Hand-over after the visit to a silicon carbide device maker

They thin wafers on hand-loaded machines and lose too many to handling. They want an automatic grinder that takes wafers from cassettes, thins them, and returns them clean and dry. With their sister plants, plan for 30 machines a year.

**Wafers:** 200 mm with notch and 150 mm with flat, about 0.5 mm thick, taped device face down. Open 25-slot cassettes; the 200 mm one has 6.35 mm pitch and is 203 mm high. Wafer size changes about once a week.

**Process:** remove 50 µm coarse at about 0.2 µm/s, then 10 µm fine at about 0.05 µm/s. Down-force reaches 500 N a wafer. Final thickness within ±3 µm, roughness Ra 10 nm or better.

**Output:** at least 12 wafers an hour, and three hours between visits by the operator. Cassettes are set down by hand 800 to 1050 mm above the floor.

**Room:** floor space 1.4 m wide and 3.0 m long, everything included. The machine comes in upright through a door 1.4 m wide and 2.1 m high. Mass up to 4 t. The aisle on each side is 700 mm; front and rear are free.

**Services:** 400 V three-phase, 63 A; dry air at 0.6 MPa; pure water at 0.3 MPa, up to 25 L/min; plant cooling water. Air and water connections are G1/2, the drain 50 mm, the extraction 76 mm at 4 m³/min.

**Safety:** SEMI S2. Powered guards close with no more than 75 N (ISO 14120). Losing power or air in mid-cut must not wreck the machine.

**Our shop:** a machine builder's usual machining, sheet metal, welding and assembly, with outside foundries, forges, grinders, moulders, extruders, ceramics firms, platers, electronics makers and catalogue suppliers.

The designer's answer:

**Two cuts that must overlap**

Twelve wafers an hour leaves 300 s each. The coarse cut takes 50 / 0.2 = 250 s and the fine cut 10 / 0.05 = 200 s. One spindle and one chuck would need 450 s before any handling, or 8 wafers an hour. So both cuts must run at once, on two wafers, while a third place is unloaded, cleaned and loaded. That gives two wheel spindles over three vacuum chucks, 120° apart on an index table.

The coarse cut now sets the pace. Add 8 s to raise and lower the slide by 40 mm, 2 to 4 s to index and about 1 s for the shutter, and a wafer takes some 263 s.

The chucks sit at 230 mm radius, so neighbouring centres are 398 mm apart. Two 300 mm cup wheels in 320 mm guards fit with 78 mm between them. Each spindle axis stands 148 mm behind its chuck's centre. The segments run from 146 to 149.5 mm radius, so they cross the centre and leave no pip.

**Fitting it through the door**

Handling beside grinding would be short, but the base is 1150 mm wide at its feet and two cassettes need 564 mm. That is over 1.7 m. I put the bays in line: clean handling in front, grinding in the middle, services behind. The body is 1200 x 2560 mm.

A single side door over the front bay would swing about 900 mm into a 700 mm aisle. Pairs of 458 mm leaves fit. The lamp tower folds down for the doorway.

**Holding the wheel still**

Grinding thrust acts at the wheel's rim. With a drag of a fifth of the thrust, 100 N at 0.15 m is 15 N m. A built-in motor of 7.5 kW at 4000 rpm gives 17.9 N m.

Ball bearings would carry 500 N easily, but their rolling vibration reaches the surface and their grease has to be kept from slurry. I choose air bearings for the wheels. The chucks, at 600 rpm at most, turn in P4 ball bearings; what these leave on the surface is to be tested. In each wheel spindle a 230 mm thrust disc runs between two faces with 24 jets each, and a 90 mm journal runs in a bronze sleeve. The gap is 18 µm a side; at the 20 mm disc it is set by a spacer lapped to 20.036 mm. Spent air blows out along the hub and keeps the slurry off. I estimate that 500 N at the rim leaves 13 µm of film and that the film bears 1500 N there. The feeds trip at 800 N.

Each spindle rides on a cast saddle with two size 30 rails. A 32 x 5 ball screw feeds it. The thrust acts 0.38 m in front of the screw: 192 N m, or about 665 N on each of four carriages, in pairs 144 mm apart vertically. Two 40 mm air cylinders carry 2 x 1056 mm² x 0.54 MPa = 1140 N of the slide's weight.

Three bronze M24 x 1 adjusters tilt each spindle. One degree of turn moves a corner 2.8 µm, which is about 1.4 µm over a wafer's radius, so the profile can be trimmed by spanner.

Base, columns, saddles and table are GJL-300 iron for its damping. A granite base of the same outline, with the drive's well bored out, would weigh about 1.7 t against 1.0 t for ribbed iron, and would take the machine past 4 t. At 30 machines a year, foam patterns burnt in the mould avoid permanent pattern tooling. They ask for fairly even walls, core holes and raised machining pads.

**Thickness and grip**

Feed position alone can't hold ±3 µm: some 0.3 m of metal between wheel and feed nut grows about 3 µm a kelvin, and the wheel wears. A two-finger gauge therefore touches the wafer at 66 mm radius and the chuck's rim at 103 mm during the cut. The first point stays inside the flat of a 150 mm wafer. The gauge reads wafer and tape together, so the tape's thickness and spread must be asked of the buyer and counted in the ±3 µm.

The chuck face is alumina with two porous zones, 135 mm across and 148 to 196 mm. At 80 kPa of vacuum the inner zone alone presses a 150 mm wafer down with about 1100 N, against 100 N of drag. Since size changes weekly, a set screw in each chuck shuts the outer zone; valves for that would have to turn with the chucks.

**Keeping wet from dry**

One robot could serve everything, but the load chuck is 590 mm from its axis and its blade centre reaches 500 mm. A longer arm would also carry slurry back to the cassettes. So the robot works only between cassettes, centring table and spinner. Two swinging arms, 280 mm long, reach the chuck: one brings dry wafers, the other draws wet ones over a brush to the spinner. Wafers lie face down already, so nothing flips them. Six cam-driven pins centre both sizes.

Each wafer returns to its own slot, so both cassettes start full. Fifty wafers at 263 s last 3.7 h; one cassette would last 1.8 h.

A stainless pan and hood enclose the wheels. Partitions on the table stand 12 mm above the chucks and pass 28 mm under the raised wheels. A fixed divider with a rubber lip comes within 0.5 mm of the rear partition, to keep coarse swarf from the fine wheel. The filter unit blows 400 m³/h into the handling bay and extraction takes 240 m³/h from the hood, so air should move from clean to wet.

**Guards and failures**

The cassette door drops to open, so its weight works against closing. At 0.6 MPa its 16 mm cylinder would give 121 N and, less the door's 52 N, close it with 69 N; at 0.63 MPa of supply air it would reach 75 N. So the door's valve has a regulator plate of its own, set to 0.5 MPa, which leaves 101 - 52 = 49 N.

The hood's shutter drops to close. Its 2.2 kg and the slide's 0.65 kg weigh 28 N, and the cylinder adds 34 N at 0.09 MPa: 62 N in all. It is cut from 2 mm sheet, as 3 mm would add 11 N and leave hardly any margin.

If power fails, the inverters brake the spindles on the rotors' own energy. If air fails, a 7 L reservoir behind a check valve keeps the bearings floating. I estimate 4.2 s to stop and 9 s of air.

**Making and buying**

The skin, but for its 3 mm aluminium roof, is 1.5 mm steel, laser cut, bent and powder coated; 30 sets a year don't pay for press tools. The frame is sawn and welded 3 mm tube. Wet sheet metal is 304 stainless. Spindle parts are turned, then ground, honed or lapped where they run. Most handling parts are milled or turned 6061. Chuck faces, blade and porous pads are alumina; centring pins, pedestal and spin chuck are PEEK. I buy motors, reducers, rails, screws, rolling bearings, cylinders, gauges, wheels, pump, chiller, filter unit and controls.

Assembly starts with floor plate, wedges and base, then index drive, pan, table, chucks and hood. The columns arrive complete with spindles and drop onto dowels. The welded frame is lowered over them; handling, services, cabinet, roof, doors and panels follow.

**Check against the brief**

One change called for below before release isn't in the model yet: it still has the two separate G1/2 drains.

- Wafer sizes: met. The pins' inner faces close to 148 mm and open to 212 mm.
- Cassettes: met for 200 mm, with 220 mm of lift for 152.4 mm of slots; the 150 mm cassette is to be tested in its nest.
- 12 wafers an hour: 13.7 calculated, without touch-off and spark-out; to be tested.
- Three hours unattended: 3.7 h calculated; to be tested with the cycle.
- ±3 µm, Ra 10 nm, clean and dry: to be tested.
- 500 N down-force: covered by the estimated film; to be tested.
- Loading height: met, 915 mm.
- Floor space: met, 1256 x 2720 mm over stop-button guards, reader holder and rear stubs.
- Doorway: met, 1256 mm wide and about 1.9 m high with the lamp folded.
- Aisles: met, the doors reach out about 450 mm.
- 4 t: estimated at 3.5 t dry; to be weighed.
- 63 A: met, 35 A with both spindles at full load.
- Water: two wheels at 8 L/min and three sprays at 0.8 make 18.4 L/min. Back-flushing comes on top; to be tested.
- Air, cooling water, drain and extraction: connection sizes met, with G1/2 for air, pure water and cooling water, 50 mm and 76 mm; flows to be tested.
- A single 50 mm drain: missed. The spinner's and the vacuum separator's water need two more G1/2 drains from the plant. Before release both lines must instead join the 50 mm drain inside the machine, from above; how to keep the separator's air from blowing back into the pan or the spinner's bowl has to be worked out.
- 75 N: calculated at 49 N at the door and 62 N at the shutter; to be tested. Whether the shutter's end lock lets go at the reduced pressure is to be tested too; if it doesn't, the cylinder must give way to one whose lock has its own air line. Both may close more slowly than at full pressure.
- SEMI S2: to be assessed.
- Loss of power or air: to be tested. A power cut stops the vacuum pump too; whether the chucks hold their wafers for the 4.2 s has to be worked out before release.

I accept some weak spots. The cassette door opens only between two cuts, so reloading costs output. Changing wafer size means a screw at every chuck. Rails and screw are covered below the saddle but open above it. The divider's 0.5 mm gap limits swarf but doesn't seal.

design.py (build123d, millimetres) builds the pieces and their assembly, and ends with product, the parts list, where each made piece names the folder of its shop programs. Its other words: bodies: what moves as one, the first standing still; joins: how the copies of a body hold; joints: a tree, each at 0 in the pose drawn; stops: copies that meet at the end of a range; loops: pins that close a linkage; couples: gears, screws, belts and cables; springs: their two ends; order: each copy with the way it comes from, and how far; show: about six seconds of the product at work; yearly: how many are made in a year; spec: the ratings, loads, sizes and flows of such a product; drives: what moves each axis; tools: tool points with their payload; harnesses: wires and cables with their ends, holds and runs, cut to length; tolerances: datums, sizes and fits that matter, by piece. Part 1 of 11:

FILE: design.py
"""Automatic thinning grinder for 150 and 200 mm silicon carbide wafers: two air-bearing wheel spindles over three vacuum chucks
on an index table, with cassette-to-cassette handling. x runs to the right, y from the front face backward, z up from the floor.
A unit's pieces are built about the unit's own upright axis, at their true height; what hangs on a wall has y up and z outward."""
import math
from collections import defaultdict, namedtuple
from contextlib import contextmanager
from dataclasses import dataclass
from functools import partial

from build123d import *


def pair(half, middle=0):
    return middle - half, middle + half


def row(count, pitch, middle=0):
    return [middle + (k - (count - 1) / 2) * pitch for k in range(count)]


def grid(xs, ys):
    return [(x, y) for x in xs for y in ys]


def polar(r, angle, centre=(0, 0)):
    return centre[0] + r * math.cos(math.radians(angle)), centre[1] + r * math.sin(math.radians(angle))


def ring(d, count, start=0, centre=(0, 0)):
    return [polar(d / 2, start + 360 * k / count, centre) for k in range(count)]


def mid(span):
    return (span[0] + span[1]) / 2


def inset(span, by):
    return span[0] + by, span[1] - by


# ---- Sizes ----
UP, DOWN, RIGHT, LEFT, BACK, FRONT = (0, 0, 1), (0, 0, -1), (1, 0, 0), (-1, 0, 0), (0, 1, 0), (0, -1, 0)
SIDES, OUT_LEFT, OUT_RIGHT = (-1, 1), [(-1200, 0, 0)], [(1200, 0, 0)]

# ISO metric screws; ISO 228 pipe threads and fine threads as (diameter, pitch)
PITCH = {3: 0.5, 4: 0.7, 5: 0.8, 6: 1, 8: 1.25, 10: 1.5, 12: 1.75, 16: 2}
CLEAR = {3: 3.4, 4: 4.5, 5: 5.5, 6: 6.6, 8: 9, 10: 11, 12: 13.5, 16: 17.5}
HEAD = {3: 5.5, 4: 7, 5: 8.5, 6: 10, 8: 13, 10: 16, 12: 18, 16: 24}
HEX_KEY = {3: 2.5, 4: 3, 5: 4, 6: 5, 8: 6, 10: 8, 12: 10, 16: 14}
G_1_8, G_1_4, G_1_2 = (9.73, 0.907), (13.16, 1.337), (20.96, 1.814)
SENSOR_THREAD, GLAND_THREAD, BUTTON_THREAD, UNION_THREAD = (8, 1), (20, 1.5), (22, 1), (16, 1.5)
LEAD_IN, ROOT_R = 1, 1  # on the seats and at the shoulders of turned pieces

# Bought units, by their catalogue sizes
Servo = namedtuple("Servo", "title square circle screw spigot shaft out length")
FEED_SERVO = Servo("AC servo motor 80 flange, 400 V 0.75 kW, plain shaft, brake", 80, 90, 6, 70, 19, 35, 150)
LIFT_SERVO = Servo("servo motor with built-in drive, 60 flange, 48 V 400 W, brake", 60, 70, 5, 50, 14, 30, 150)
SPIN_SERVO = Servo("hollow-shaft servo motor with built-in drive and vacuum union, 60 flange, 48 V 200 W", 60, 70, 5, 50, 14, 60, 80)
STEPPER = Servo("stepper motor NEMA 23 with built-in drive, 48 V 40 W", 57, 66.7, 4, 38.1, 8, 32, 76)
SERVO_FLANGE = 8
Actuator = namedtuple("Actuator", "title body length flange flange_t circle output height output_circle screw count")
INDEX_DRIVE = Actuator("AC servo actuator with strain wave gear 100:1, size 40, 0.75 kW, brake", 170, 150, 215, 15, 195, 135, 30, 112, 8, 8)
SHOULDER_DRIVE = Actuator("servo actuator with strain wave gear, drive, slip ring and vacuum passage, size 14, 48 V 60 W", 70, 55, 90, 6, 80, 60, 12, 46, 4, 4)
SMALL_DRIVE = Actuator("servo actuator with strain wave gear, drive, slip ring and vacuum passage, size 11, 48 V 40 W", 50, 36, 68, 6, 59, 46, 12, 36, 3, 4)
Guide = namedtuple("Guide", "title rail_w rail_h pitch rail_screw height width length holes screw bite")
RAIL_30 = Guide("profile rail 30 with preloaded carriages, wipers and grease reservoirs", 28, 26, 80, 8, 45, 60, 98, (40, 40), 8, 13)
RAIL_20 = Guide("profile rail 20 with carriage, wipers and grease reservoir", 20, 17.5, 60, 5, 30, 44, 77, (32, 36), 5, 9)
MINI_15 = Guide("miniature profile rail 15 with carriage", 15, 10, 120, 3, 16, 32, 42, (25, 20), 3, 5)
BallScrew = namedtuple("BallScrew", "title d lead nut nut_l flange flange_t circle screw journal end")
FEED_SCREW = BallScrew("ground ball screw 32 x 5 with preloaded nut", 32, 5, 50, 54, 80, 12, 65, 8, 25, 20)
LIFT_SCREW = BallScrew("ball screw 16 x 5 with flanged nut", 16, 5, 28, 42, 48, 10, 38, 5, 12, 10)
AirCylinder = namedtuple("AirCylinder", "title bore stroke rod stud square holes screw")
BALANCER = AirCylinder("low-friction air cylinder 40 x 125", 40, 125, 16, 12, 62, 48, 6)
GUARD_LIFTER = AirCylinder("air cylinder 25 x 75, spring return, reed switches", 25, 75, 12, 8, 46, 35, 5)
CYLINDER_FLANGE, CYLINDER_END, PISTON_T, FITTING_L, FITTING_THREAD_L = 10, 20, 14, 20, 7
GUIDED_BODY, GUIDED_DEAD, GUIDED_PLATE, GUIDED_HOLES = (pair(46), pair(21)), 38, 12, grid(pair(38), pair(11))

# Skin
HALF_W, LENGTH, CHAMFER, FLOOR_T = 600, 2560, 18, 8
SKIN_T, SKIN_DEPTH, DOOR_DEPTH, SEAM, PLATE_T = 1.5, 20, 18, 2, 3
SPLIT_Z, ROOF_Z = 916, 1792
ROOF_HOLE, ROOF_HOLE_ZONE = 4.8, 0.5  # ISO 273 coarse
LOWER_Z, UPPER_Z = (78, SPLIT_Z - 2), (SPLIT_Z + 2, ROOF_Z - 1)
BAYS = ((62, 982), (1046, 1868), (1932, 2498))
FRONT_WINDOW, FRONT_WINDOW_R = ((-410, -55), (1398, 1691)), 20
OPENING_X, OPENING_Z, OPENING_R = 410, 1339, 20
SCREEN_AT, SCREEN = (200, 1537), (396, 252, 8)
CONTROLS_X, FRONT_STOP_Z, KEY_Z, USB_Z, SELECTOR_Z, BUTTON_HOLE = 497, 1479, 1375, 1328, 1279, 22.3  # IEC 60947-5-1 holes
STRAP_AT, HOLDER_AT, HOLDER_SHELF, READER_OUT = (521, 943), (490, 1060), (2, 10), 75
DOOR_WINDOW, DOOR_WINDOW_R, PANE_T, PANE_LAP = (pair(143), (1063, 1598)), 45, 4, 15
METER_WINDOW, METER_PANE_T = ((-266, -22), (1210, 1601)), 3
PULL_Z, PULL_W, PULL_R = (1312, 1403), 20, 10
RECESS_X, RECESS_Z, RECESS, RECESS_R, RECESS_DEPTH = (41, 16), 1684, (118, 82), 38, 8  # round the side stop buttons, from the middle of the door
STOP_IN_RECESS, RECESS_LAP = (13, -3), 12
STOP_GUARD, STOP_GUARD_WALL, STOP_GUARD_DRAFT, STOP_HEAD_D, STOP_HEAD_Z = (78, 60, 36), 3, 1, 40, (24, 32)  # across, flats and height
LATCH_Z, LATCH_INSET, FRONT_LATCH_X = (865, 995), (77, 75, 38), 522
REAR_LATCH_X, KEEPER_W, KEEPER_SLOT = 360, 30, (pair(7.5), pair(3.5))
HINGE_Z, HINGE_INSET, HOOK_INSET, HOOK_CATCH, LOCK_Z = (1030, 1660), 7, 150, 3, (942, 972)
TONGUE, TONGUE_X = (24, 31), 32
RIB_CATCH, RIB_INSET, RIB_SWING = 9, 12, 4.5
LAMP_AT, LAMP_PIVOT_H, LAMP_POLE, LAMP_D = (-490, 105), 37, (-10, -35), 60
LAMP_TIERS = (218, 295, 334, 372, 411, 463)
FOOT_X, FOOT_Y, FOOT_D, BOSS_Z = 500, 162, 66, 72
WEDGE_X, WEDGE_Y, WEDGE_TOP = 575, (1000, 2047), 70

# Welded frame
TUBE, TUBE_WALL, TUBE_R, CORNER_POST, MIDDLE_POST = 40, 3, 4, 50, 80
FRAME_X, FRAME_Y = HALF_W - SKIN_DEPTH, (SKIN_DEPTH, LENGTH - SKIN_DEPTH)
INNER_X, POST_Y = FRAME_X - TUBE, [mid((a[1], b[0])) for a, b in zip(BAYS, BAYS[1:])]
BOTTOM_Z, WAIST_Z, TOP_Z, SILL_Z, UTILITY_Z = (100, 140), pair(TUBE / 2, SPLIT_Z), (ROOF_Z - TUBE, ROOF_Z), (870, 910), (560, 600)
DECK_Z, DECK_Y = (748, 760), (95, 925)
DECK_BEARER_Y, TRAY_BEARER_Y, ROOF_BEARER_Y, CABINET_BEARER_Y = (390, 665), (880, 2150), (260, 860, 1310, 2150), 2270

# Cassette door
GATE_X, GATE_Y, GATE_Z, GATE_STROKE = 430, (22, 28), (745, 1356), 440
GATE_CHANNEL, GATE_CHANNEL_T = (21, 32), 2
CARRIER_Z, CARRIER_T, GATE_RAIL_X, GATE_RAIL_Z, UPRIGHT_Y, RODLESS_W = 770, 6, 380, (290, 810), 50, 30
RODLESS_BORE = 16  # 101 N at 0.5 MPa, less the door's 52 N: it closes with 49 N, under the 75 N of ISO 14120
GATE_SENSOR = (TUBE / 2 - GATE_RAIL_X, TUBE - GATE_RAIL_X), (GATE_Y[1] + CARRIER_T + 2, UPRIGHT_Y + TUBE), pair(13, CARRIER_Z + 30)

# Base and index table
BASE_X, BASE_Y, BASE_Z, BASE_WALL, BASE_TOP_T, PAD_H = 445, (930, 2110), (WEDGE_TOP, 760), 25, 45, 5
TABLE_Y, TABLE_D, TABLE_Z, TABLE_SKIRT_Z = 1350, 780, (815, 860), 790
WELL_D, WELL_Z, WELL_BOSS_D = 600, (330, 365), 310
WELL_DRAIN_D, WELL_DRAIN_AT, PILOT_H, INDEX_PILOT_D = 40, (0, -245), 4, 60
RING_D, RING_Z = (610, 670, 730), (BASE_Z[1] - PILOT_H, BASE_Z[1] - PILOT_H + 40)
TABLE_PILOT_D, RING_SEAT_D = RING_D[0] - 0.04, RING_D[2] + 0.04
HUB_CLAMP_D, HUB_CLAMP_Z, TABLE_COVER_Z = 120, (820, 844), (TABLE_Z[1], TABLE_Z[1] + 1)
CARTRIDGE_SEAL_SEAT, DRESSER_SEAL_SEAT = (138, 2.3), (20, 1.5)  # diameter and depth
INDEX_SHAFT_D, SLIP_RING_D, SLIP_RING_Z, SLIP_RING_LUG = 80, 170, (440, 530, 590), 135
CHUCK_R, CHUCK_ANGLES, PARTITION_Z = 230, (-90, 30, 150), 962
DRESSER_R, DRESSER_ANGLES, DRESSER_D, DRESSER_Z, DRESSER_STROKE = 220, (74, 106), 76, (880, 925, 938), 10

# Chucks
WAFER_D, WAFER_T, WAFER_Z = 200, 0.5, 950
CHUCK_D, CHUCK_TOP_D, CHUCK_PLATE_Z, CHUCK_SKIRT_Z, CHUCK_FLANGE_D = 240, 210, (905, 925), 884, 100
POROUS_D, POROUS_T, VACUUM_BORE = (135, 148, 196), 6, 8.5  # the inner zone ends within the flat of a 150 mm wafer to SEMI M1
VACUUM_RINGS, VACUUM_GROOVE_W = (50, 110), 4  # behind the porous plates of chucks and pads
ZONE_R, ZONE_Z = mid(POROUS_D[1:]) / 2, mid(CHUCK_PLATE_Z)
CARTRIDGE_D, CARTRIDGE_FLANGE_D, CARTRIDGE_Z = 130, 176, (660, 892)
CHUCK_BEARING, CHUCK_BEARING_Z = (50, 90, 20), (760, 870)
CHUCK_SEAT_D = CHUCK_BEARING[1] - 0.02  # N6
CHUCK_MOTOR_D, CHUCK_MOTOR_Z, CHUCK_CAP_T, CHUCK_LEAD = (45, 70, 115), (690, 742), 5, (-30, 35)
UNION_NOSE, UNION_PORT, UNION_MOUNT = 7, (22, 0, 48), (10, 15)

# Wet chamber
PAN_T, PAN_X, PAN_Y, PAN_TOP, COLLAR_D, COLLAR_Z = 2, 520, (935, 1783), 840, 748, 808
HOOD_Y, HOOD_Z, HATCH = 1254, (815, 1080), ((1440, 1755), (900, 1050))
MOUTH_X, MOUTH_Z, SPLASH_WALL_Z = 382, PARTITION_Z + 4, 980
DIVIDER_Z, LIP_Y, LIP_Z, LIP_T = 975, (TABLE_Y + 10, TABLE_Y + TABLE_D / 2), (PARTITION_Z + 0.5, 987), 2
SHUTTER_Y, SHUTTER_Z, SHUTTER_STROKE = HOOD_Y - PAN_T - 2, (TABLE_Z[1] + 5, MOUTH_Z + 17), 100
DRAIN_D, DRAIN_AT, DRAIN_Z, DRAIN_BEND, DRAIN_END = 50, (480, 1720), 640, 75, 1900
EXHAUST_D, EXHAUST_AT, EXHAUST_END = 76, (450, 835), 1850
PAN_LAP, STRAINER_D, STRAINER_H, FLOAT_AT, FLOAT_THREAD, LEAK_SENSOR_AT = 20, 66, 28, (-480, 784), 10, (80, 820)
HATCH_T, HATCH_LAP, GASKET, GASKET_T, GASKET_GROOVE = 8, 19, (2, 8), 3, 2  # the gasket's edges, from the opening
GAUGE_FOOT, GAUGE_SEAL_SEAT, BRUSH_MOTOR_D, BRUSH_GROMMET_D = (62, 10), (54, 2.3), 27, 50
GAUGE_AT, GAUGE_Z, FINGER_X, FINGER_Y, FINGER_L, FINGER_LIFT, GAUGE_LEAD_D = (415, 1391), (965, 1015), -55, 21, 125, 7, 20
BRUSH_X, BRUSH_Y, BRUSH_Z, BRUSH_D, BRUSH_CORE_D, BRUSH_PIN_D = (210, 470), 975, 980, 40, 20, 8

# Wheel spindles, raised FEED_RAISED above the chucks
WHEEL_D, WHEEL_SPIGOT, SEGMENTS, FEED_RAISED, FEED_RANGE = 300, 230, 36, 40, (-44, 76)  # the last 4 mm follow the segments' wear
SPINDLE_AT = polar(CHUCK_R, CHUCK_ANGLES[1], (0, TABLE_Y + WHEEL_D / 2 - 2))  # the segments cross the chuck's centre
WHEEL_Z, MOUNT_Z, THRUST_Z = (WAFER_Z + FEED_RAISED, 997, 1020), (1014, 1040), (1085, 1105)
HUB_D, THRUST_D, STACK_D, JOURNAL_D, SLEEVE_D, COOLANT_BORE = 100, 230, 270, 90, 130, 8.5
NOSE_SEAT, NOSE_GAP, BORE_SEAL_SEAT, PORT_FLAT = (30, 7), 0.2, (15, 1.5), (40, 1)  # across and deep
# At 5 bar, 500 N on the wheel's rim lift it 5 um and leave 13 um of thrust film; the film bears 1500 N there, and the feeds trip at 800 N
AIR_GAP, JET_D, JET_CIRCLE, JOURNAL_JETS, AIR_ANGLE, AIR_DOWN_R, AIR_WAY_D = 0.018, 0.5, 190, (1155, 1255), 315, 126, 5.5
THRUST_JETS = ring(JET_CIRCLE, 24, 7.5)
CHANNEL_SEAL, CHANNEL_SEAL_SEAT = (170, 3), (174, 4, 2.3)  # bore and cord; the groove's circle, width and depth
LABYRINTH_Z, HOUSING_Z, HOUSING_D, HOUSING_FLANGE_Z, HOUSING_FLANGE_D = (1043, 1055), (1125, 1290), 190, (1135, 1160), 294
JACKET_Z, JACKET_BORE, JACKET_PORT_Z, JACKET_SEALS, CAP_RIM, CAP_TOP = (HOUSING_Z[1], 1470), 160, 1420, (1302, 1458), 1478, 1490
JACKET_RELIEF_D, JACKET_RELIEF_Z, JACKET_RAMP = 161.5, pair(9, JACKET_PORT_Z), 3
MOTOR_D, STATOR_Z, SPINDLE_LEAD = (55, 84, 140), (1315, 1445), (0, 57)
SPINDLE_KW, SPINDLE_RPM, SPINDLE_OVERLOAD = 7.5, 4000, 1.5
SPINDLE_TORQUE = round(9549 * SPINDLE_KW / SPINDLE_RPM, 1)  # N m; 500 N of thrust drag the wheel's rim with about 100 N, or 15 N m
STATOR_PIN, STATOR_PIN_AT, CAP_VENT_D, CAP_VENTS = (5, 12), (0, 75, HOUSING_Z[1] - 4), 6, ring(110, 3, 90)[1:]
WHEEL_GUARD_D, WHEEL_GUARD_Z = 320, (1002, HOUSING_FLANGE_Z[0] - PAN_T)
TILT_AT, TILT_THREAD, TILT_TOP, TILT_NUT = ring(264, 3, 30), (24, 1), 1222, (34, 8)

# Columns and feeds, from the spindle's axis
COLUMN_X, COLUMN_Y, COLUMN_Z, COLUMN_WALL, COLUMN_FOOT, CHANNEL = 178, (220, 440), 1530, 22, (195, (178, 485), 35), (60, 290)
DOWEL, DOWEL_AT, DOWEL_SLOT = (12, 60), grid([80], inset(COLUMN_FOOT[1], 20)), 15  # the column has a hole for the front one and a slot for the other
SADDLE_Z, SADDLE_Y, SADDLE_FLANGE_T = (1165, 1424), (150, COLUMN_Y[0] - RAIL_30.height), 30
NUT_BLOCK_X, NUT_BLOCK_Y, NUT_BLOCK_Z = 55, (SADDLE_Y[1] - 3, 278), (1250, 1295)  # it sits in a groove of the saddle, which takes the thrust
FEED_RAIL_X, FEED_RAIL_Z, FEED_CARRIAGE_Z, FEED_Y = 144, (1115, 1515), (1228, 1372), 235
SUPPORT_Z, SUPPORT_Y, FEED_COUPLING_Z = (1428, 1470), FEED_Y + 48, (1486, 1546)
MOTOR_PLATE, MOTOR_PLATE_T, BALANCER_X, BALANCER_Y, BALANCER_PORT = (pair(150), (125, 330)), 25, 85, 161, -CYLINDER_END
WAY_COVER_Y, WAY_COVER_Z = (SADDLE_Y[1] + 1, COLUMN_Y[0] - 2), (HOOD_Z[1] - FEED_RANGE[1] - 4, SADDLE_Z[0])

# Cassettes and robot
POST_D, SHELF, SHELF_Z, CASSETTE_AT, CASSETTE_Z = 25, (pair(320), (75, 290)), (895, 905), (170, 180), 915
SLOTS, SLOT_PITCH, FIRST_SLOT, SLOT_W, CASSETTE_H = 25, 6.35, 25.4, 1.8, 203  # SEMI E1
SLOT_Z, WAITING = [CASSETTE_Z + FIRST_SLOT + k * SLOT_PITCH for k in range(SLOTS)], [17]
ROBOT_Y, ROBOT_RANGE, ROBOT_POSE = 530, (-20, 200), (30, 120, 120)
ROBOT_OPENING, ROBOT_FLANGE_T = ((-72, 116), (-56, 115)), 12
LIFT_TUBE_D, LIFT_TUBE_TOP, LIFT_BLOCK_Z, LIFT_SLIDE_Z, LIFT_X = 90, 806, (525, 560), (445, 525), 76
SPINE_X, SPINE_Y, LIFT_RAIL_X, LIFT_RAIL_Z = (-60, 110), (92, 107), (-36, 76), (426, 726)
LIFT_BEARING_Z, LIFT_MOTOR_Z, LIFT_COUPLING_Z = (410, 425), (335, 350), (351, 387)
LINK_L, LINK_W, LINK_H, LINK_FLOOR, LINK_LID_T = 150, 76, 44, 5, 1.5
HAND_T, BLADE_REACH, BLADE_T, BLADE_SOLE_T, BLADE_W, BLADE_GAP = 8, 200, 2, 0.5, 96, 66
MAPPER, MAPPER_H, MAPPER_LEAD_AT, MAPPER_LEAD_D = ((10, 38), pair(22)), 14, (-11, 0), 5

# Transfer arms
ARM_AT, ARM_L, ARM_PARKED, ARM_STROKE = (87, 854), 280, 55, 50
ARM_SHAFT_D, ARM_BORE, ARM_POST_TOP, ARM_Z, ARM_LIFTER_X = 25, 4.2, 900, (1034, 1048), 85
OVERTRAVEL = 1.5  # of the pads and the cleaning stone past the chuck's face; the brush is squeezed as much
PAD_D, PAD_Z, PAD_FLOAT, PAD_BOLTS = 146, (WAFER_Z + ARM_STROKE - OVERTRAVEL, 1016), 3, ring(44, 3)
PAD_SEAT_Z, PAD_GROOVE_DEPTH = PAD_Z[0] + 4, 1
ARM_PORT, ARM_PORT_L, ARM_FITTING = 5, 7, (8, 19)
STATION_AT = (336, 727)  # the centring table on the left, the spinner on the right

# Centring table, spinner and chuck cleaner
CENTRING_D, CENTRING_Z, CAM_D, CAM_Z, CAM_OFFSET = 300, (912, 920), 244, (901.8, 907.8), 70
PIN_D, PIN_OPEN, PIN_SHUT, PIN_ANGLES, SLIDER, PEDESTAL_D = 8, 110, 78, [60 * k for k in range(6)], (24, 12, 20), 60
SPINNER_Z, SUCTION_RINGS = (815, 825), (24, 48)
BOWL_D, BOWL_WALL, BOWL_Z, BOWL_NECK_D, BOWL_NECK_Z = 250, 5, (825, 920), (16, 30), 855
BOWL_FLOOR, BOWL_BOSS, SPINNER_SEAL = 833, (130, 843), (22, 4)
SPLASH_Z, SPLASH_D = (835, 913, 928), (212, 224, 234, 310)  # skirt, rim and top; mouth, bore, skirt and rim
SPLASH_ROD, SPLASH_GUIDE, GUIDE_ROD, GUIDE_BUSH_D = (144, 0), (-144, 0), (12, 245), 14
SPRAY_D, SPRAY_WALL, SPRAY_Z, SPRAY_REACH, SPRAY_BEND = 8, 1.5, (DECK_Z[0] - 20, 1040), 58, 16
SPRAY_SLOPE, NOZZLE_D, NOZZLE_L, NOZZLE_BORE = 20, 12, 12, 0.9
CLEANER_TOP, CLEANER_STROKE, CLEANER_Y, STONE_D, STONE_T = 1400, 175, 1085, 140, 10
STONE_DRIVER_T, STONE_MOUNT, STONE_MOUNT_AT, STONE_HOLDER_BORE = 5, (15, 8), ring(84, 3), 50

# Clean bay: bulkhead toward the grinding bay, fan filter unit, door seals and sensor boxes
BULKHEAD_Z, BULKHEAD_EAR, BULKHEAD_NECK = (1150, ROOF_Z - 2), (18, (1170, 1610)), (365, 1690)
SENSOR_BOX, SENSOR_BOX_AT, SENSOR_SOCKETS, TRUNK_SOCKET = (140, 30, 20), (200, 1660), row(4, -20, -14), 42
FILTER_X, FILTER_H, DOOR_SEAL, DOOR_SEAL_INSET = 300, 110, (10, 3), 40
INTAKE_W, INTAKE_Z, INTAKE_DUCT_H = 320, (1622, 1746), 74

# Cable trays: their length and the stations of their ties
TRAY_W, TRAY_LIP, LANE, RISER_W, LOWER_TRAY_Z, UPPER_TRAY_X = 160, 12, 52, 60, 480, 455
TIE_SLOT, TIE_SPAN = (9, 4), 16
LOWER_TRAY, UPPER_TRAY = ((700, 2300), range(800, 2201, 200)), ((180, 1180), (*range(200, 1001, 200), 1100))
UPPER_TRAY_L = UPPER_TRAY[0][1] - UPPER_TRAY[0][0]  # two lengths a side, end to end
CROSS_TRAY, RISER = (pair(370), range(-300, 301, 150)), ((0, 815), range(100, 701, 200))
METER_PANEL, METER_LANE, METER_TIES = ((1920, 2245), (LOWER_TRAY_Z + TRAY_W / 2, 1700)), 2220, (700, 1000, 1200, 1400, 1600)
METER_Y, FLOW_METER_Z, FLOW_METER_PORT, REGULATOR_Z = 2070, 1310, 40, (1540, 1440)

# Services
SERVICE_Z, SIDE_TRAY, REAR_TRAY = (BOTTOM_Z[1], BOTTOM_Z[1] + 4), ((150, 520), (142, 880)), (pair(520), (2130, 2490))
UTILITY_X, MAINS_AT, MAINS_THREAD, MAIN_SWITCH_AT, AIR_FILTER_AT = 525, (250, 640), (32, 1.5), (250, 810), (-130, 770)
SUPPLY_SOCKETS = {"air": (-380, 660), "water": (370, 720), "rinse drain": (370, 640), "separator drain": (130, 640),
                  "cooling in": (-10, 640), "cooling out": (60, 640)}
SOCKET_D, STUB_L, HOSE_WALL, HOSE_LAP = 28, 90, 4, 35
PUMP_AT, CHILLER_AT, RESERVOIR_AT, SEPARATOR_AT = (-380, 2320), (-50, 2320), (246, 2400), (436, 2400)
PUMP, CHILLER, ISOLATOR, RESERVOIR_D, SEPARATOR_D, VESSEL_H = (180, 320, 220), (340, 310, 350), (20, 20), 180, 130, 320
VALVES_X, VALVES_Y, VALVE_PITCH, VALVE_BASE, VALVE_H = (230, 330, 430), 480, 24, (70, 36), 42
DUMP_VALVE_AT, DUMP_VALVE_SIZE, DUMP_VALVE_PORTS = (485, 700), (60, 130, 110), row(3, -40)  # inlet, branch and switched outlet
SWITCH_BOX, SWITCH_WINDOW, FEEDER_GROMMET_D, MAINS_D = (pair(54, MAINS_AT[0]), (2303, FRAME_Y[1]), (604, 890)), (90, 105), 32, 17.5

# Power cabinet and control tray
CABINET_X, CABINET_Y, CABINET_Z, CABINET_T, CABINET_LIP = 400, (2230, 2530), (WAIST_Z[1], 1640), 2, 20
MOUNTING_Y, MOUNTING_PLATE, GROMMET_D, GROMMET_AT, FAN_AT, FAN = 2255, (pair(385), (962, 1614)), 60, (340, 2330), (2440, 1290), (120, 38)
DRIVE_ROW_Z, SWITCH_ROW_Z, DUCT_Z, DUCT_X, DUCT_L, DUCT_W, DUCT_PITCH, RAIL_L, SWITCH_GAP = 1395, 1155, (1290, 1020), 340, 590, 80, 50, 580, 6
DUCT_TIES, DUCT_LANE, DUCT_BRIDGE, CONTROL_RAIL_AT, CONTROL_DUCT_X = range(-250, 251, 100), 18, 8, (-240, 500), -420
CABINET_VENTS, RESISTOR, RESISTOR_AT = grid(row(6, 120), row(8, 12, CABINET_Z[1] - 90)), (165, 60, 30), (115, 2400)
STUD_D, STUD_FOOT, LUG_T = 6, 3, 2
DIN_RAIL, TERMINAL_H = (35, 7.5, 27), 35  # top hat rail to EN 60715
Unit = namedtuple("Unit", "title w h d")
INVERTER = Unit("spindle inverter 400 V 7.5 kW with safe torque off and EtherCAT", 130, 200, 190)
SERVO_DRIVE = Unit("three-axis servo drive 400 V, 3 x 0.75 kW, with safe torque off, safely limited speed and EtherCAT", 70, 200, 190)
DRIVE_SUPPLY, CONTROL_SUPPLY = Unit("power supply 3 x 400 V to 48 V 20 A", 80, 200, 130), Unit("power supply 3 x 400 V to 24 V 20 A", 60, 200, 130)
BREAKER, CONTACTOR = Unit("circuit breaker 3-pole 400 V, C16", 54, 84,
                          72), Unit("safety contactor 3-pole 400 V 50 A, coil 24 V 3 W, mirror contacts", 55, 100, 125)
POWER_TERMINALS, CONTROL_TERMINALS = Unit("distribution terminal block 4-pole 400 V 80 A", 70, 84,
                                          60), Unit("distribution terminal block 24 V with 8 fuses, 2 A for the 0.34 mm2 lines", 70, 84, 60)
CONTROLLER, SAFETY_RELAY = Unit("machine controller with EtherCAT, RS-485, RS-422, input and output cards, 24 V 20 W",
                                150, 100, 80), Unit("safety controller, 36 inputs, 28 outputs and a relay pair, 24 V 5 W", 68, 100, 125)
ACTUATOR_HUB = Unit("8-port hub for 48 V and fieldbus, each port fused, with two-channel safe shut-off", 100, 100, 60)
BOARD, BOARD_R, BOARD_T, BOARD_HOLES, BOARD_H = (160, 100), 3, 1.6, grid(pair(75), pair(45)), 24
BOARD_SOCKETS = {"J1": (-70.5, 16), "J2": (71, 16), **{f"J{n}": (x, 42) for n, x in enumerate(row(5, 11.5, -38), 3)}, "J8": (-39, -42), "J9": (39, -42),
                 **{f"J{n}": (x, 42) for n, x in enumerate(row(3, 11.5, 24.5), 10)}, "J13": (55.5, 42)}


# ---- Features ----
ADD, CUT, HERE = Mode.ADD, Mode.SUBTRACT, Location()
ON_FLOOR = (Align.CENTER, Align.CENTER, Align.MIN)


def facing(at, out):
    """A place whose z points out; on a wall its y points up."""
    across = Vector(UP).cross(Vector(out))
    return Plane(Vector(at), x_dir=across if across.length > 0.01 else RIGHT, z_dir=out).location


def point(place, *at):
    return [round(c, 3) + 0 for c in (place * Pos(*at or (0, 0, 0))).position]


def heading(place, way=UP):
    return [round(c, 6) + 0 for c in (place * Pos(*way)).position - place.position]


def block(xs, ys, zs, mode=ADD, r=0, at=(HERE,)):
    """A box between limits, its upright edges rounded by r, at each of the places."""
    with BuildSketch(Plane.XY.offset(min(zs)), mode=Mode.PRIVATE) as plan:
        with Locations((mid(xs), mid(ys))):
            size = abs(xs[1] - xs[0]), abs(ys[1] - ys[0])
            RectangleRounded(*size, r) if r else Rectangle(*size)
    solid = extrude(plan.sketch, abs(zs[1] - zs[0]), mode=Mode.PRIVATE)
    with Locations(*at):
        add(solid, mode=mode)


def disc(d, zs, mode=ADD, at=(HERE,)):
    with Locations(*at), Locations((0, 0, min(zs))):
        Cylinder(d / 2, abs(zs[1] - zs[0]), align=ON_FLOOR, mode=mode)


def radial(z, *angles):
    """Places on the axis whose z points outward."""
    return [facing((0, 0, z), (*polar(1, angle), 0)) for angle in angles]


def turned(*corners, mode=ADD, at=(HERE,)):
    """A section of (diameter, z) corners, revolved about z."""
    with BuildSketch(Plane.XZ, mode=Mode.PRIVATE) as section:
        Polygon(*[(d / 2, z) for d, z in corners], align=None)
    solid = revolve(section.sketch, Axis.Z, mode=Mode.PRIVATE)
    with Locations(*at):
        add(solid, mode=mode)


def stepped(start, *steps, mode=ADD, at=(HERE,)):
    """A shaft or a bore from start on, as (diameter, z where it ends)."""
    starts = [start] + [z for _, z in steps]
    turned((0, start), *[corner for low, (d, z) in zip(starts, steps) for corner in ((d, low), (d, z))], (0, starts[-1]), mode=mode, at=at)


def ring_groove(circle, width, zs):
    inner, outer = pair(width, circle)
    turned((inner, zs[0]), (outer, zs[0]), (outer, zs[1]), (inner, zs[1]), mode=CUT)


def rims(part, *circles):
    """The round edges about z, each given as (diameter, z)."""
    rounds = part.edges().filter_by(GeomType.CIRCLE)
    return [min(rounds, key=lambda edge: abs(2 * edge.radius - d) + (edge.arc_center - Vector(0, 0, z)).length) for d, z in circles]


def slab(axis, corners, span, mode=ADD):
    """An outline on the two other axes, extruded over the span; a corner's third number is its radius."""
    plane = {"X": Plane.YZ.offset(min(span)), "Y": Plane.XZ.offset(-max(span)), "Z": Plane.XY.offset(min(span))}[axis]
    with BuildSketch(plane, mode=Mode.PRIVATE) as outline:
        Polygon(*[corner[:2] for corner in corners], align=None)
        for u, v, *r in corners:
            if any(r):
                fillet(outline.vertices().sort_by_distance((u, v, 0))[0], *r)
    extrude(outline.sketch, abs(span[1] - span[0]), plane.z_dir, mode=mode)


def obround(a, b, width, zs, mode=ADD, at=(HERE,)):
    with BuildSketch(Plane.XY.offset(min(zs)), mode=Mode.PRIVATE) as plan:
        SlotCenterPoint((mid((a[0], b[0])), mid((a[1], b[1]))), b, width)
    solid = extrude(plan.sketch, abs(zs[1] - zs[0]), UP, mode=Mode.PRIVATE)
    with Locations(*at):
        add(solid, mode=mode)


def hexagon(flats, zs, mode=ADD):
    slab("Z", ring(flats / math.cos(math.pi / 6), 6), zs, mode)


def folded(axis, corners, t, span, r=None):
    """Sheet that lies on the left of a line of corners, bent to an inside radius r (one thickness if left out)."""
    line, r = [complex(*corner) for corner in corners], r or t
    ways = [(b - a) / abs(b - a) for a, b in zip(line, line[1:])]
    near, far = [], []
    for p, into, onward in zip(line, ways[:1] + ways, ways + ways[-1:]):
        turn = onward / into
        q = p + 1j * t * (into + onward) / (1 + turn.real)
        radii = (0, 0) if abs(turn.imag) < 1e-6 else (r + t, r) if turn.imag > 0 else (r, r + t)
        near.append((p.real, p.imag, radii[0]))
        far.append((q.real, q.imag, radii[1]))
    slab(axis, near + far[::-1], span)


def bent_tube(d, wall, corners, r):
    with BuildLine(mode=Mode.PRIVATE) as path:
        FilletPolyline(*corners, radius=r)
    with BuildSketch(Plane(corners[0], z_dir=Vector(corners[1]) - Vector(corners[0])), mode=Mode.PRIVATE) as section:
        Circle(d / 2)
        Circle(d / 2 - wall, mode=CUT)
    sweep(section.sketch, path.wire())


def thread(size, zs, male=False, place=HERE):
    d, pitch = size if isinstance(size, tuple) else (size, PITCH[size])
    return {"male": male, "d": d, "pitch": pitch, "from": point(place, 0, 0, zs[0]), "to": point(place, 0, 0, zs[1])}


def seats(places, z, out=UP):
    """Where screw heads bear: places on the two other axes, at z on the axis of out."""
    k = [abs(c) for c in out].index(1)
    return [facing((*at[:k], z, *at[k:]), out) for at in places]


@dataclass
class Screws:
    """One fastening. grip: what the screws pass before their thread bites; sink: depth of the counterbores."""
    d: int
    length: int
    grip: float
    at: list
    standard: str = "ISO4762"
    sink: float = 0

    def seen_from(self, place):
        return [place.inverse() * seat for seat in self.at]

    def moved(self, *places):
        return Screws(self.d, self.length, self.grip, [place * seat for place in places for seat in self.at], self.standard, self.sink)

    def clear(self, place=HERE, hole=None):
        hole, at = hole or CLEAR[self.d], self.seen_from(place)
        if self.standard == "ISO10642":
            turned((0, 0), (2.24 * self.d, 0), (hole, hole / 2 - 1.12 * self.d), (hole, -self.grip), (0, -self.grip), mode=CUT, at=at)
        else:
            stepped(-self.grip, (hole, 0), *[(HEAD[self.d] + 1, self.sink)] * bool(self.sink), mode=CUT, at=at)

    def bite(self, depth=None):
        return -self.grip, -self.grip - depth if depth else -self.length - math.ceil(2 * PITCH[self.d])

    def tap(self, place=HERE, depth=None):
        disc(self.d, self.bite(depth), CUT, self.seen_from(place))

    def threads(self, place=HERE, depth=None):
        return [thread(self.d, self.bite(depth), place=seat) for seat in self.seen_from(place)]


# ---- Parts list ----
S235, DC01, GALVANISED, IRON = "mild steel S235", "steel DC01", "galvanised steel DX51D", "cast iron GJL-300"
STAINLESS, STAINLESS_420, BRONZE = "stainless steel 304", "stainless steel 420", "bronze CuSn12"
ALUMINIUM, ALUMINIUM_SHEET, ALUMINA = "aluminium 6061-T6", "aluminium 5052-H32", "ceramic Al2O3"
WHITE, GREY, MACHINE_GREY, BLUE = "#ececee paint", "#b4b4b8 paint", "#8d949c paint", "#86c5ea plastic"
BRIGHT, ANODISED, BLACK, LAMP_GREY, CONTROL_GREY = "stainless steel", "aluminium", "black paint", "#b9bccf plastic", "#a6a6a6 plastic"
IVORY, POROUS = "#efe9d8 plastic", "#7d7468 plastic"
PIECES, SHAPES = {}, {}


def listed(entry):
    def enter(function):
        folder = function.__name__.removeprefix("make_")
        name = folder.replace("_", " ").capitalize()
        PIECES[name], SHAPES[name] = entry if "bought" in entry else {"folder": folder, **entry}, function
        return function
    return enter


def made(material, finish, **words):
    return listed({"material": material, "finish": finish, **words})


def bought(title, material, finish, grams, **words):
    return listed({"bought": title, "material": material, "finish": finish, "grams": grams, **words})


# ---- Places and fastenings ----
def servo_screws(motor, length):
    return Screws(motor.screw, length, SERVO_FLANGE, seats(ring(motor.circle, 4, 45), -SERVO_FLANGE, DOWN))


def case_screws(unit):
    return Screws(unit.screw, 30 if unit.screw > 4 else 12, unit.flange_t, seats(ring(unit.circle, unit.count, 180 / unit.count), unit.flange_t))


def output_screws(unit, length, grip, sink=0):
    return Screws(unit.screw, length, grip, seats(ring(unit.output_circle, unit.count, 180 / unit.count), unit.height + grip), sink=sink)


def rail_screws(guide, span, length):
    sink = guide.rail_screw + 2
    return Screws(guide.rail_screw, length, guide.rail_h - sink,
                  seats(grid([0], row(math.ceil((span[1] - span[0]) / guide.pitch), guide.pitch, mid(span))), guide.rail_h - sink), sink=sink)


def carriage_screws(guide, length, grip, sink=0):
    return Screws(guide.screw, length, grip, seats(grid(*[pair(size / 2) for size in guide.holes]), guide.height + grip), sink=sink)


def nut_screws(screw, length):
    return Screws(screw.screw, length, screw.flange_t, seats(ring(screw.circle, 4, 45), screw.flange_t))


def cylinder_screws(cylinder):
    """A balancer's load draws it onto its seat, so two screws on a diagonal hold it."""
    corners = grid(*[pair(cylinder.holes / 2)] * 2)
    return Screws(cylinder.screw, 20, CYLINDER_FLANGE, seats(corners[::3] if cylinder is BALANCER else corners, -CYLINDER_FLANGE, DOWN))


def guided_screws(length, grip):
    """Into the top of a guided cylinder, which lies on z = 0."""
    return Screws(5, length, grip, seats(GUIDED_HOLES, grip))


def guided_plate_screws(stroke):
    return Screws(5, 20, 10, seats(GUIDED_HOLES, -stroke - GUIDED_DEAD - GUIDED_PLATE - 10, DOWN))


def hatch_screws(half):
    return Screws(4, 12, HATCH_T, seats(grid(pair(half[0] - 40), pair(half[1] + HATCH_LAP - 6)), HATCH_T), "ISO7380")


def wall(side, y):
    return facing((side * HALF_W, y, 0), (side, 0, 0))


def tube_at(middle):
    return pair(TUBE / 2, middle)


FRONT_WALL, REAR_WALL = facing((0, 0, 0), FRONT), facing((0, LENGTH, 0), BACK)
LAMP = Pos(*LAMP_AT, ROOF_Z + PLATE_T)
PANEL_HALF = [(end - start - SEAM) / 2 for start, end in BAYS]
DOOR_HALF = [half / 2 - SEAM / 4 for half in PANEL_HALF[:2]]
# Bay, side, hand (-1: hinged on its left) and place of each door
DOORS = [(bay, side, hand, wall(side, mid(BAYS[bay])) * Pos(hand * (DOOR_HALF[bay] + SEAM / 2), 0)) for bay in (0, 1) for side in SIDES for hand in SIDES]
INTAKE_DOOR = DOORS[1][-1]
RECESSES = [place * Pos(RECESS_X[bay], RECESS_Z) for bay, _, hand, place in DOORS if hand < 0]
LOCKS = [wall(side, mid(BAYS[bay])) for bay in (0, 1) for side in SIDES]


def hinges(bay, hand, door):
    return [door * Pos(hand * (DOOR_HALF[bay] - HINGE_INSET), z, -HINGE_INSET) * Rot(0, 0, 90 + 90 * hand) for z in HINGE_Z]


SIDE_XS, RAIL_Y = [tube_at(side * (FRAME_X - TUBE / 2)) for side in SIDES], inset(FRAME_Y, CORNER_POST)
END_YS, END_X = [tube_at(y) for y in inset(FRAME_Y, TUBE / 2)], pair(FRAME_X - CORNER_POST)
POST_YS, UNDER_DECK = [pair(MIDDLE_POST / 2, y) for y in POST_Y], (DECK_Z[0] - TUBE, DECK_Z[0])
TUBES = {  # the limits of each copy in x, y and z
    "Corner post": [(pair(CORNER_POST / 2, x), pair(CORNER_POST / 2, y), (BOTTOM_Z[0], ROOF_Z))
                    for x, y in grid(pair(FRAME_X - CORNER_POST / 2), inset(FRAME_Y, CORNER_POST / 2))],
    "Bottom rail": [(xs, RAIL_Y, BOTTOM_Z) for xs in SIDE_XS],
    "End bearer": [(END_X, END_YS[end], zs) for end, zs in ((0, BOTTOM_Z), (1, BOTTOM_Z))],
    "Foot bearer": [(pair(INNER_X), tube_at(FOOT_Y), BOTTOM_Z)],
    "Tray bearer": [(pair(INNER_X), tube_at(y), BOTTOM_Z) for y in TRAY_BEARER_Y],
    "Middle post": [(xs, ys, (BOTTOM_Z[1], TOP_Z[0])) for xs in SIDE_XS for ys in POST_YS],
    "Deck rail": [(xs, (RAIL_Y[0], POST_YS[0][0]), UNDER_DECK) for xs in SIDE_XS],
    "Deck bearer": [(pair(INNER_X), tube_at(y), UNDER_DECK) for y in DECK_BEARER_Y],
    "Door upright": [(tube_at(x), (UPRIGHT_Y, UPRIGHT_Y + TUBE), (BOTTOM_Z[1], SILL_Z[0])) for x in (*pair(GATE_RAIL_X), (RODLESS_W + TUBE) / 2)],
    "Sill": [(END_X, (RAIL_Y[0] - TUBE, RAIL_Y[0]), SILL_Z)],
    "Front waist rail": [(xs, (RAIL_Y[0], POST_YS[0][0]), WAIST_Z) for xs in SIDE_XS],
    "Middle waist rail": [(xs, (POST_YS[0][1], POST_YS[1][0]), WAIST_Z) for xs in SIDE_XS],
    "Rear waist rail": [(xs, (POST_YS[1][1], RAIL_Y[1]), WAIST_Z) for xs in SIDE_XS],
    "Rear bearer": [(END_X, END_YS[1], zs) for zs in (UTILITY_Z, WAIST_Z)],
    "Cabinet bearer": [(pair(INNER_X), tube_at(CABINET_BEARER_Y), WAIST_Z)],
    "Cleaner beam": [(pair(INNER_X), tube_at(POST_Y[0]), (CLEANER_TOP, CLEANER_TOP + TUBE))],
    "Top rail": [(xs, RAIL_Y, TOP_Z) for xs in SIDE_XS],
    "Head bearer": [(END_X, ys, TOP_Z) for ys in END_YS],
    "Roof bearer": [(pair(INNER_X), tube_at(y), TOP_Z) for y in ROOF_BEARER_Y],
}

HINGE_SCREWS = Screws(5, 10, 3, seats(grid(pair(9), [-29]), 3, RIGHT), "ISO7380")
LOCK_SCREWS = Screws(4, 35, 28, seats(grid(pair(45), [-40]), WAIST_Z[1] + 28, BACK), sink=8)
ROOF_SCREWS = Screws(4, 10, PLATE_T,
                     seats(grid(pair(FRAME_X - TUBE / 2), row(5, 550, LENGTH / 2)) + grid([0], [mid(ys) for ys in END_YS]), ROOF_Z + PLATE_T), "ISO10642")
ROOF_EARTH_SCREWS = Screws(8, 16, PLATE_T, seats([(TUBE / 2 - FRAME_X, 95)], ROOF_Z + PLATE_T))
LAMP_SCREWS = Screws(5, 8, 5, seats(grid(pair(22), pair(31)), 5), "ISO7380")
METER_PANE_SCREWS = Screws(3, 6, METER_PANE_T, seats(grid(*[inset(span, 7) for span in METER_WINDOW]), METER_PANE_T), "ISO7380")
SCREEN_SCREWS = Screws(4, 6, SKIN_T, seats(grid(pair(150), pair(SCREEN[1] / 2 - 7)), -SKIN_T, DOWN))
HOLDER_SCREWS = Screws(4, 6, SKIN_T, seats(grid(pair(45), [-6]), -SKIN_T, DOWN))
FRAME_BOLTS = Screws(10, 25, TUBE_WALL, seats(grid(pair(FRAME_X - TUBE / 2), (1100, 1550, 2000)), BOTTOM_Z[0] + TUBE_WALL), sink=TUBE - TUBE_WALL)
GATE_RAILS = [facing((x, UPRIGHT_Y, 0), FRONT) for x in pair(GATE_RAIL_X)]
GATE_RAIL_SCREWS = rail_screws(MINI_15, GATE_RAIL_Z, 10)
CARRIER_SCREWS = carriage_screws(MINI_15, 6, CARRIER_T - 3.5, 3.5).moved(*[rail * Pos(0, CARRIER_Z) for rail in GATE_RAILS])
YOKE_SCREWS = Screws(4, 12, CARRIER_T, seats(grid([0], pair(15, CARRIER_Z)), GATE_Y[1], FRONT), "ISO10642")
GATE_SCREWS = Screws(5, 16, 9, seats(grid(row(4, 210), [CARRIER_Z]), GATE_Y[0] - PLATE_T, FRONT), "ISO7380")
RODLESS_Z = (CARRIER_Z - GATE_STROKE - 80, CARRIER_Z + 80)
RODLESS_SCREWS = Screws(5, 35, RODLESS_W, seats(grid([UPRIGHT_Y + 14], inset(RODLESS_Z, 12)), -RODLESS_W / 2, LEFT))
GATE_SENSOR_SCREWS = Screws(4, 25, TUBE / 2, seats(grid(pair(10, UPRIGHT_Y + TUBE / 2), [mid(GATE_SENSOR[2])]), GATE_SENSOR[0][1], RIGHT))

# What is tapped into the frame's tubes, and what passes through them
IN_FRAME = [HINGE_SCREWS.moved(*[hinge for bay, _, hand, door in DOORS for hinge in hinges(bay, hand, door)]), LOCK_SCREWS.moved(*LOCKS), ROOF_SCREWS,
            ROOF_EARTH_SCREWS, GATE_RAIL_SCREWS.moved(*GATE_RAILS), RODLESS_SCREWS, GATE_SENSOR_SCREWS]
THROUGH_FRAME = [FRAME_BOLTS]

TABLE = Pos(0, TABLE_Y)
CHUCKS = [Rot(0, 0, angle) * Pos(CHUCK_R, 0) for angle in CHUCK_ANGLES]
PARTITIONS = [Rot(0, 0, angle + 60) for angle in CHUCK_ANGLES]
DRESSERS = [Rot(0, 0, angle) * Pos(DRESSER_R, 0) for angle in DRESSER_ANGLES]
SPINDLES = [Pos(side * SPINDLE_AT[0], SPINDLE_AT[1]) for side in SIDES]
GAUGES = [Pos(side * GAUGE_AT[0], GAUGE_AT[1]) * Rot(0, 0, 90 - 90 * side) for side in SIDES]
GAUGE_LEADS = [gauge * Pos(-30, 0) for gauge in GAUGES]
INDEX_SEAT, SHUTTER_LIFTER = Pos(0, 0, WELL_Z[1]), facing((0, HOOD_Y + 26, HOOD_Z[1]), DOWN)
CHUCK_UNION, SPINDLE_UNION = Pos(0, 0, CARTRIDGE_Z[0] - CHUCK_CAP_T - UNION_MOUNT[1]) * Rot(0, 180, 0), Pos(0, 0, CAP_TOP + UNION_MOUNT[1])
BRUSH_PIN, BRUSH = (facing((x, BRUSH_Y, BRUSH_Z), out) for x, out in zip(BRUSH_X, (RIGHT, LEFT)))
BRUSH_GROMMET, FLOAT_SWITCH = facing((PAN_X - PAN_T, BRUSH_Y, BRUSH_Z), RIGHT), facing((FLOAT_AT[0], PAN_Y[1], FLOAT_AT[1]), BACK)
FEED_RAILS = [facing((x, COLUMN_Y[0], 0), FRONT) for x in pair(FEED_RAIL_X)]
FEED_NUT, FEED_MOTOR = Pos(0, FEED_Y, NUT_BLOCK_Z[1]), Pos(0, FEED_Y, COLUMN_Z + MOTOR_PLATE_T) * Rot(0, 180, 0)
BALANCERS = [facing((x, BALANCER_Y, COLUMN_Z + MOTOR_PLATE_T), DOWN) for x in pair(BALANCER_X)]
BEARING_AIR = radial(mid(HOUSING_FLANGE_Z), AIR_ANGLE)[0] * Pos(0, 0, HOUSING_FLANGE_D / 2 - PORT_FLAT[1])
JACKET_PORTS = {side: facing((side * (HOUSING_D / 2 - PORT_FLAT[1]), 0, JACKET_PORT_Z), (side, 0, 0)) for side in SIDES}
FEED_SENSOR_AT = 32, BALANCER_Y
FEED_SENSOR = facing((*FEED_SENSOR_AT, SADDLE_Z[1] + FEED_RANGE[1] + 1), DOWN)

INDEX_CASE_SCREWS, INDEX_OUTPUT_SCREWS = case_screws(INDEX_DRIVE).moved(INDEX_SEAT), output_screws(INDEX_DRIVE, 25, 14).moved(INDEX_SEAT)
SLIP_RING_SCREWS = Screws(8, 100, SLIP_RING_Z[0] + 10 - WELL_Z[1], seats(grid([0], pair(SLIP_RING_LUG)), SLIP_RING_Z[0] + 10))
SLIP_RING_SET_SCREWS = Screws(6, 16, 0, [place * Pos(0, 0, INDEX_SHAFT_D / 2 + 16) for place in radial(SLIP_RING_Z[2] + 8, 0, 120)], "ISO4026")
OUTER_RING_SCREWS = Screws(10, 45, 27, seats(ring(704, 12, 15), RING_Z[0] + 27), sink=11)
INNER_RING_SCREWS = Screws(10, 70, TABLE_Z[1] - 11 - RING_Z[1], seats(ring(636, 12, 15), TABLE_Z[1] - 11), sink=11)
PARTITION_SCREWS = Screws(5, 10, TABLE_COVER_Z[1] + PAN_T - TABLE_Z[1], seats(grid((110, 350), [15]), TABLE_COVER_Z[1] + PAN_T), "ISO7380")
DRESSER_SCREWS = Screws(5, 45, 34, seats(ring(48, 2, 45), TABLE_Z[1] + 34), sink=6)
CARTRIDGE_SCREWS = Screws(8, 25, 12, seats(ring(154, 4, 45), TABLE_Z[1] + 12))
CHUCK_CAP_SCREWS = Screws(4, 12, CHUCK_CAP_T, seats(ring(122, 3, 60), CARTRIDGE_Z[0] - CHUCK_CAP_T, DOWN))
UNION_SCREWS, UNION_STUDS = Screws(4, 12, 7, seats([(0, 28)], 7)), Screws(4, 5, 0, seats([(0, 28)], -UNION_MOUNT[1]))
CHUCK_PLATE_SCREWS = Screws(8, 30, 18, seats(ring(78, 4, 45), CHUCK_PLATE_Z[1]), "ISO10642")
CHUCK_FRAME_SCREWS = Screws(5, 20, 12, seats(ring(224, 6, 30), CHUCK_PLATE_Z[1] + 12))
ZONE_SCREWS = Screws(6, 10, 0, seats([(0, ZONE_Z)], CHUCK_D / 2, RIGHT), "ISO4026")  # screwed in, it shuts the outer zone off for 150 mm wafers
GAUGE_STUD = Screws(16, 26, PAN_T, seats([(0, 0)], BASE_Z[1] + PAN_T))
GAUGE_SCREWS = Screws(8, 55, 41, seats([(0, 0)], GAUGE_Z[0] + 41), sink=9)
HOOD_SCREWS = Screws(4, 6, PAN_T, [seat for side in SIDES for seat in seats(grid((HOOD_Y + 60, PAN_Y[1] - 60), [PAN_TOP - 12]), side * PAN_X, (side, 0, 0))])
HATCHES = [facing((side * (PAN_X - PAN_T), mid(HATCH[0]), mid(HATCH[1])), (side, 0, 0)) for side in SIDES]
HATCH_HALF = [(high - low) / 2 for low, high in HATCH]
HATCH_SCREWS = hatch_screws(HATCH_HALF)
SHUTTER_FACE, SHUTTER_LIFTER_SCREWS = -SHUTTER_STROKE - GUIDED_DEAD - GUIDED_PLATE, guided_screws(12, PAN_T).moved(SHUTTER_LIFTER)
SHUTTER_SCREWS = Screws(5, 12, PAN_T, seats(GUIDED_HOLES[::3], SHUTTER_FACE - PAN_T, DOWN)).moved(SHUTTER_LIFTER)
BRUSH_MOTOR_SCREWS = Screws(3, 6, 3, seats(ring(34, 2), -3, DOWN), "ISO7380")
BRUSH_SET_SCREWS = Screws(4, 6, -2, seats([(0, 13)], 8.5, RIGHT), "ISO4026")
COLUMN_BOLTS = Screws(16, 60, COLUMN_FOOT[2], seats(grid(row(3, 160), inset(COLUMN_FOOT[1], 20)), BASE_Z[1] + COLUMN_FOOT[2]))
DOWELS = seats(DOWEL_AT, BASE_Z[1] + COLUMN_FOOT[2] - DOWEL[1])
FEED_RAIL_SCREWS = rail_screws(RAIL_30, FEED_RAIL_Z, 30)
SADDLE_SCREWS = carriage_screws(RAIL_30, 35, SADDLE_Y[1] - SADDLE_Y[0]).moved(*[rail * Pos(0, z) for rail in FEED_RAILS for z in FEED_CARRIAGE_Z])
FEED_NUT_SCREWS, FEED_MOTOR_SCREWS = nut_screws(FEED_SCREW, 25).moved(FEED_NUT), servo_screws(FEED_SERVO, 20).moved(FEED_MOTOR)
FLANGE_CLAMPS = Screws(6, 50, SADDLE_FLANGE_T, seats(ring(270, 2) + ring(270, 8)[5::2] + [(0, 132)], SADDLE_Z[0] + SADDLE_FLANGE_T))  # only on the mill
NUT_BLOCK_SCREWS = Screws(8, 110, 97, seats(grid(pair(NUT_BLOCK_X - 11), pair(11, mid(NUT_BLOCK_Z))), NUT_BLOCK_Y[0] + 97, BACK), sink=9)
SUPPORT_SCREWS = Screws(10, 80, 65, seats(grid(pair(42.5), pair(11, mid(SUPPORT_Z))), SUPPORT_Y - 65, FRONT), sink=15)
FEED_STOP_SCREWS = Screws(16, 20, 0, seats([(0, NUT_BLOCK_Z[0] + FEED_RANGE[0] - HEAD[16] / 2)], SUPPORT_Y, FRONT))
MOTOR_PLATE_SCREWS = Screws(12, 45, MOTOR_PLATE_T, seats(grid(pair(115), (250, 310)), COLUMN_Z + MOTOR_PLATE_T))
TABLE_EYES, FLOOR_EYES = Screws(12, 21, 0, seats(ring(560, 3, 0), TABLE_Z[1])), Screws(12, FLOOR_T, 0, seats(grid(pair(200), pair(700, LENGTH / 2)), FLOOR_T))
EYE_BOLTS = Screws(10, MOTOR_PLATE_T, 0, seats(grid(pair(132), [212]), COLUMN_Z + MOTOR_PLATE_T))  # fitted only to lift the column
BALANCER_SCREWS = cylinder_screws(BALANCER).moved(*BALANCERS)
WAY_COVER_SCREWS = Screws(4, 10, SKIN_T, seats(grid(pair(125), [BALANCER_Y]), SADDLE_Z[0] - SKIN_T, DOWN), "ISO7380")
TILT_BOLTS = Screws(10, 80, TILT_TOP - HOUSING_FLANGE_Z[1], seats(TILT_AT, TILT_TOP))
STACK_SCREWS = Screws(6, 90, 75, seats(ring(2 * AIR_DOWN_R, 8, 22.5), HOUSING_Z[0] - 75, DOWN), sink=7)
NOSE_SCREWS = Screws(10, 100, 80, seats(ring(62, 6), THRUST_Z[1] - 80, DOWN), sink=11)
WHEEL_SCREWS = Screws(8, 25, 14, seats(ring(264, 6), WHEEL_Z[2] - 14, DOWN), sink=9)
SLINGER_SCREWS = Screws(5, 16, 6, seats(ring(170, 3, 30), MOUNT_Z[0] - 6, DOWN), "ISO7380")
CAP_SCREWS = Screws(8, 200, CAP_RIM - JACKET_Z[0], seats(ring(175, 4, 45), CAP_RIM))
WHEEL_GUARD_SCREWS = Screws(4, 10, PAN_T, seats(ring(283, 3, 90), WHEEL_GUARD_Z[1], DOWN), "ISO7380")

ROBOT, CENTRING, SPINNER = Pos(0, ROBOT_Y), Pos(-STATION_AT[0], STATION_AT[1]), Pos(*STATION_AT)
CASSETTES = [Pos(side * CASSETTE_AT[0], CASSETTE_AT[1]) for side in SIDES]
CASSETTE_SENSOR = Pos(0, 0, CASSETTE_Z - 1)
SHOULDER = Pos(0, 0, LIFT_TUBE_TOP)
NEXT_JOINT = Pos(LINK_L, 0, LINK_H)
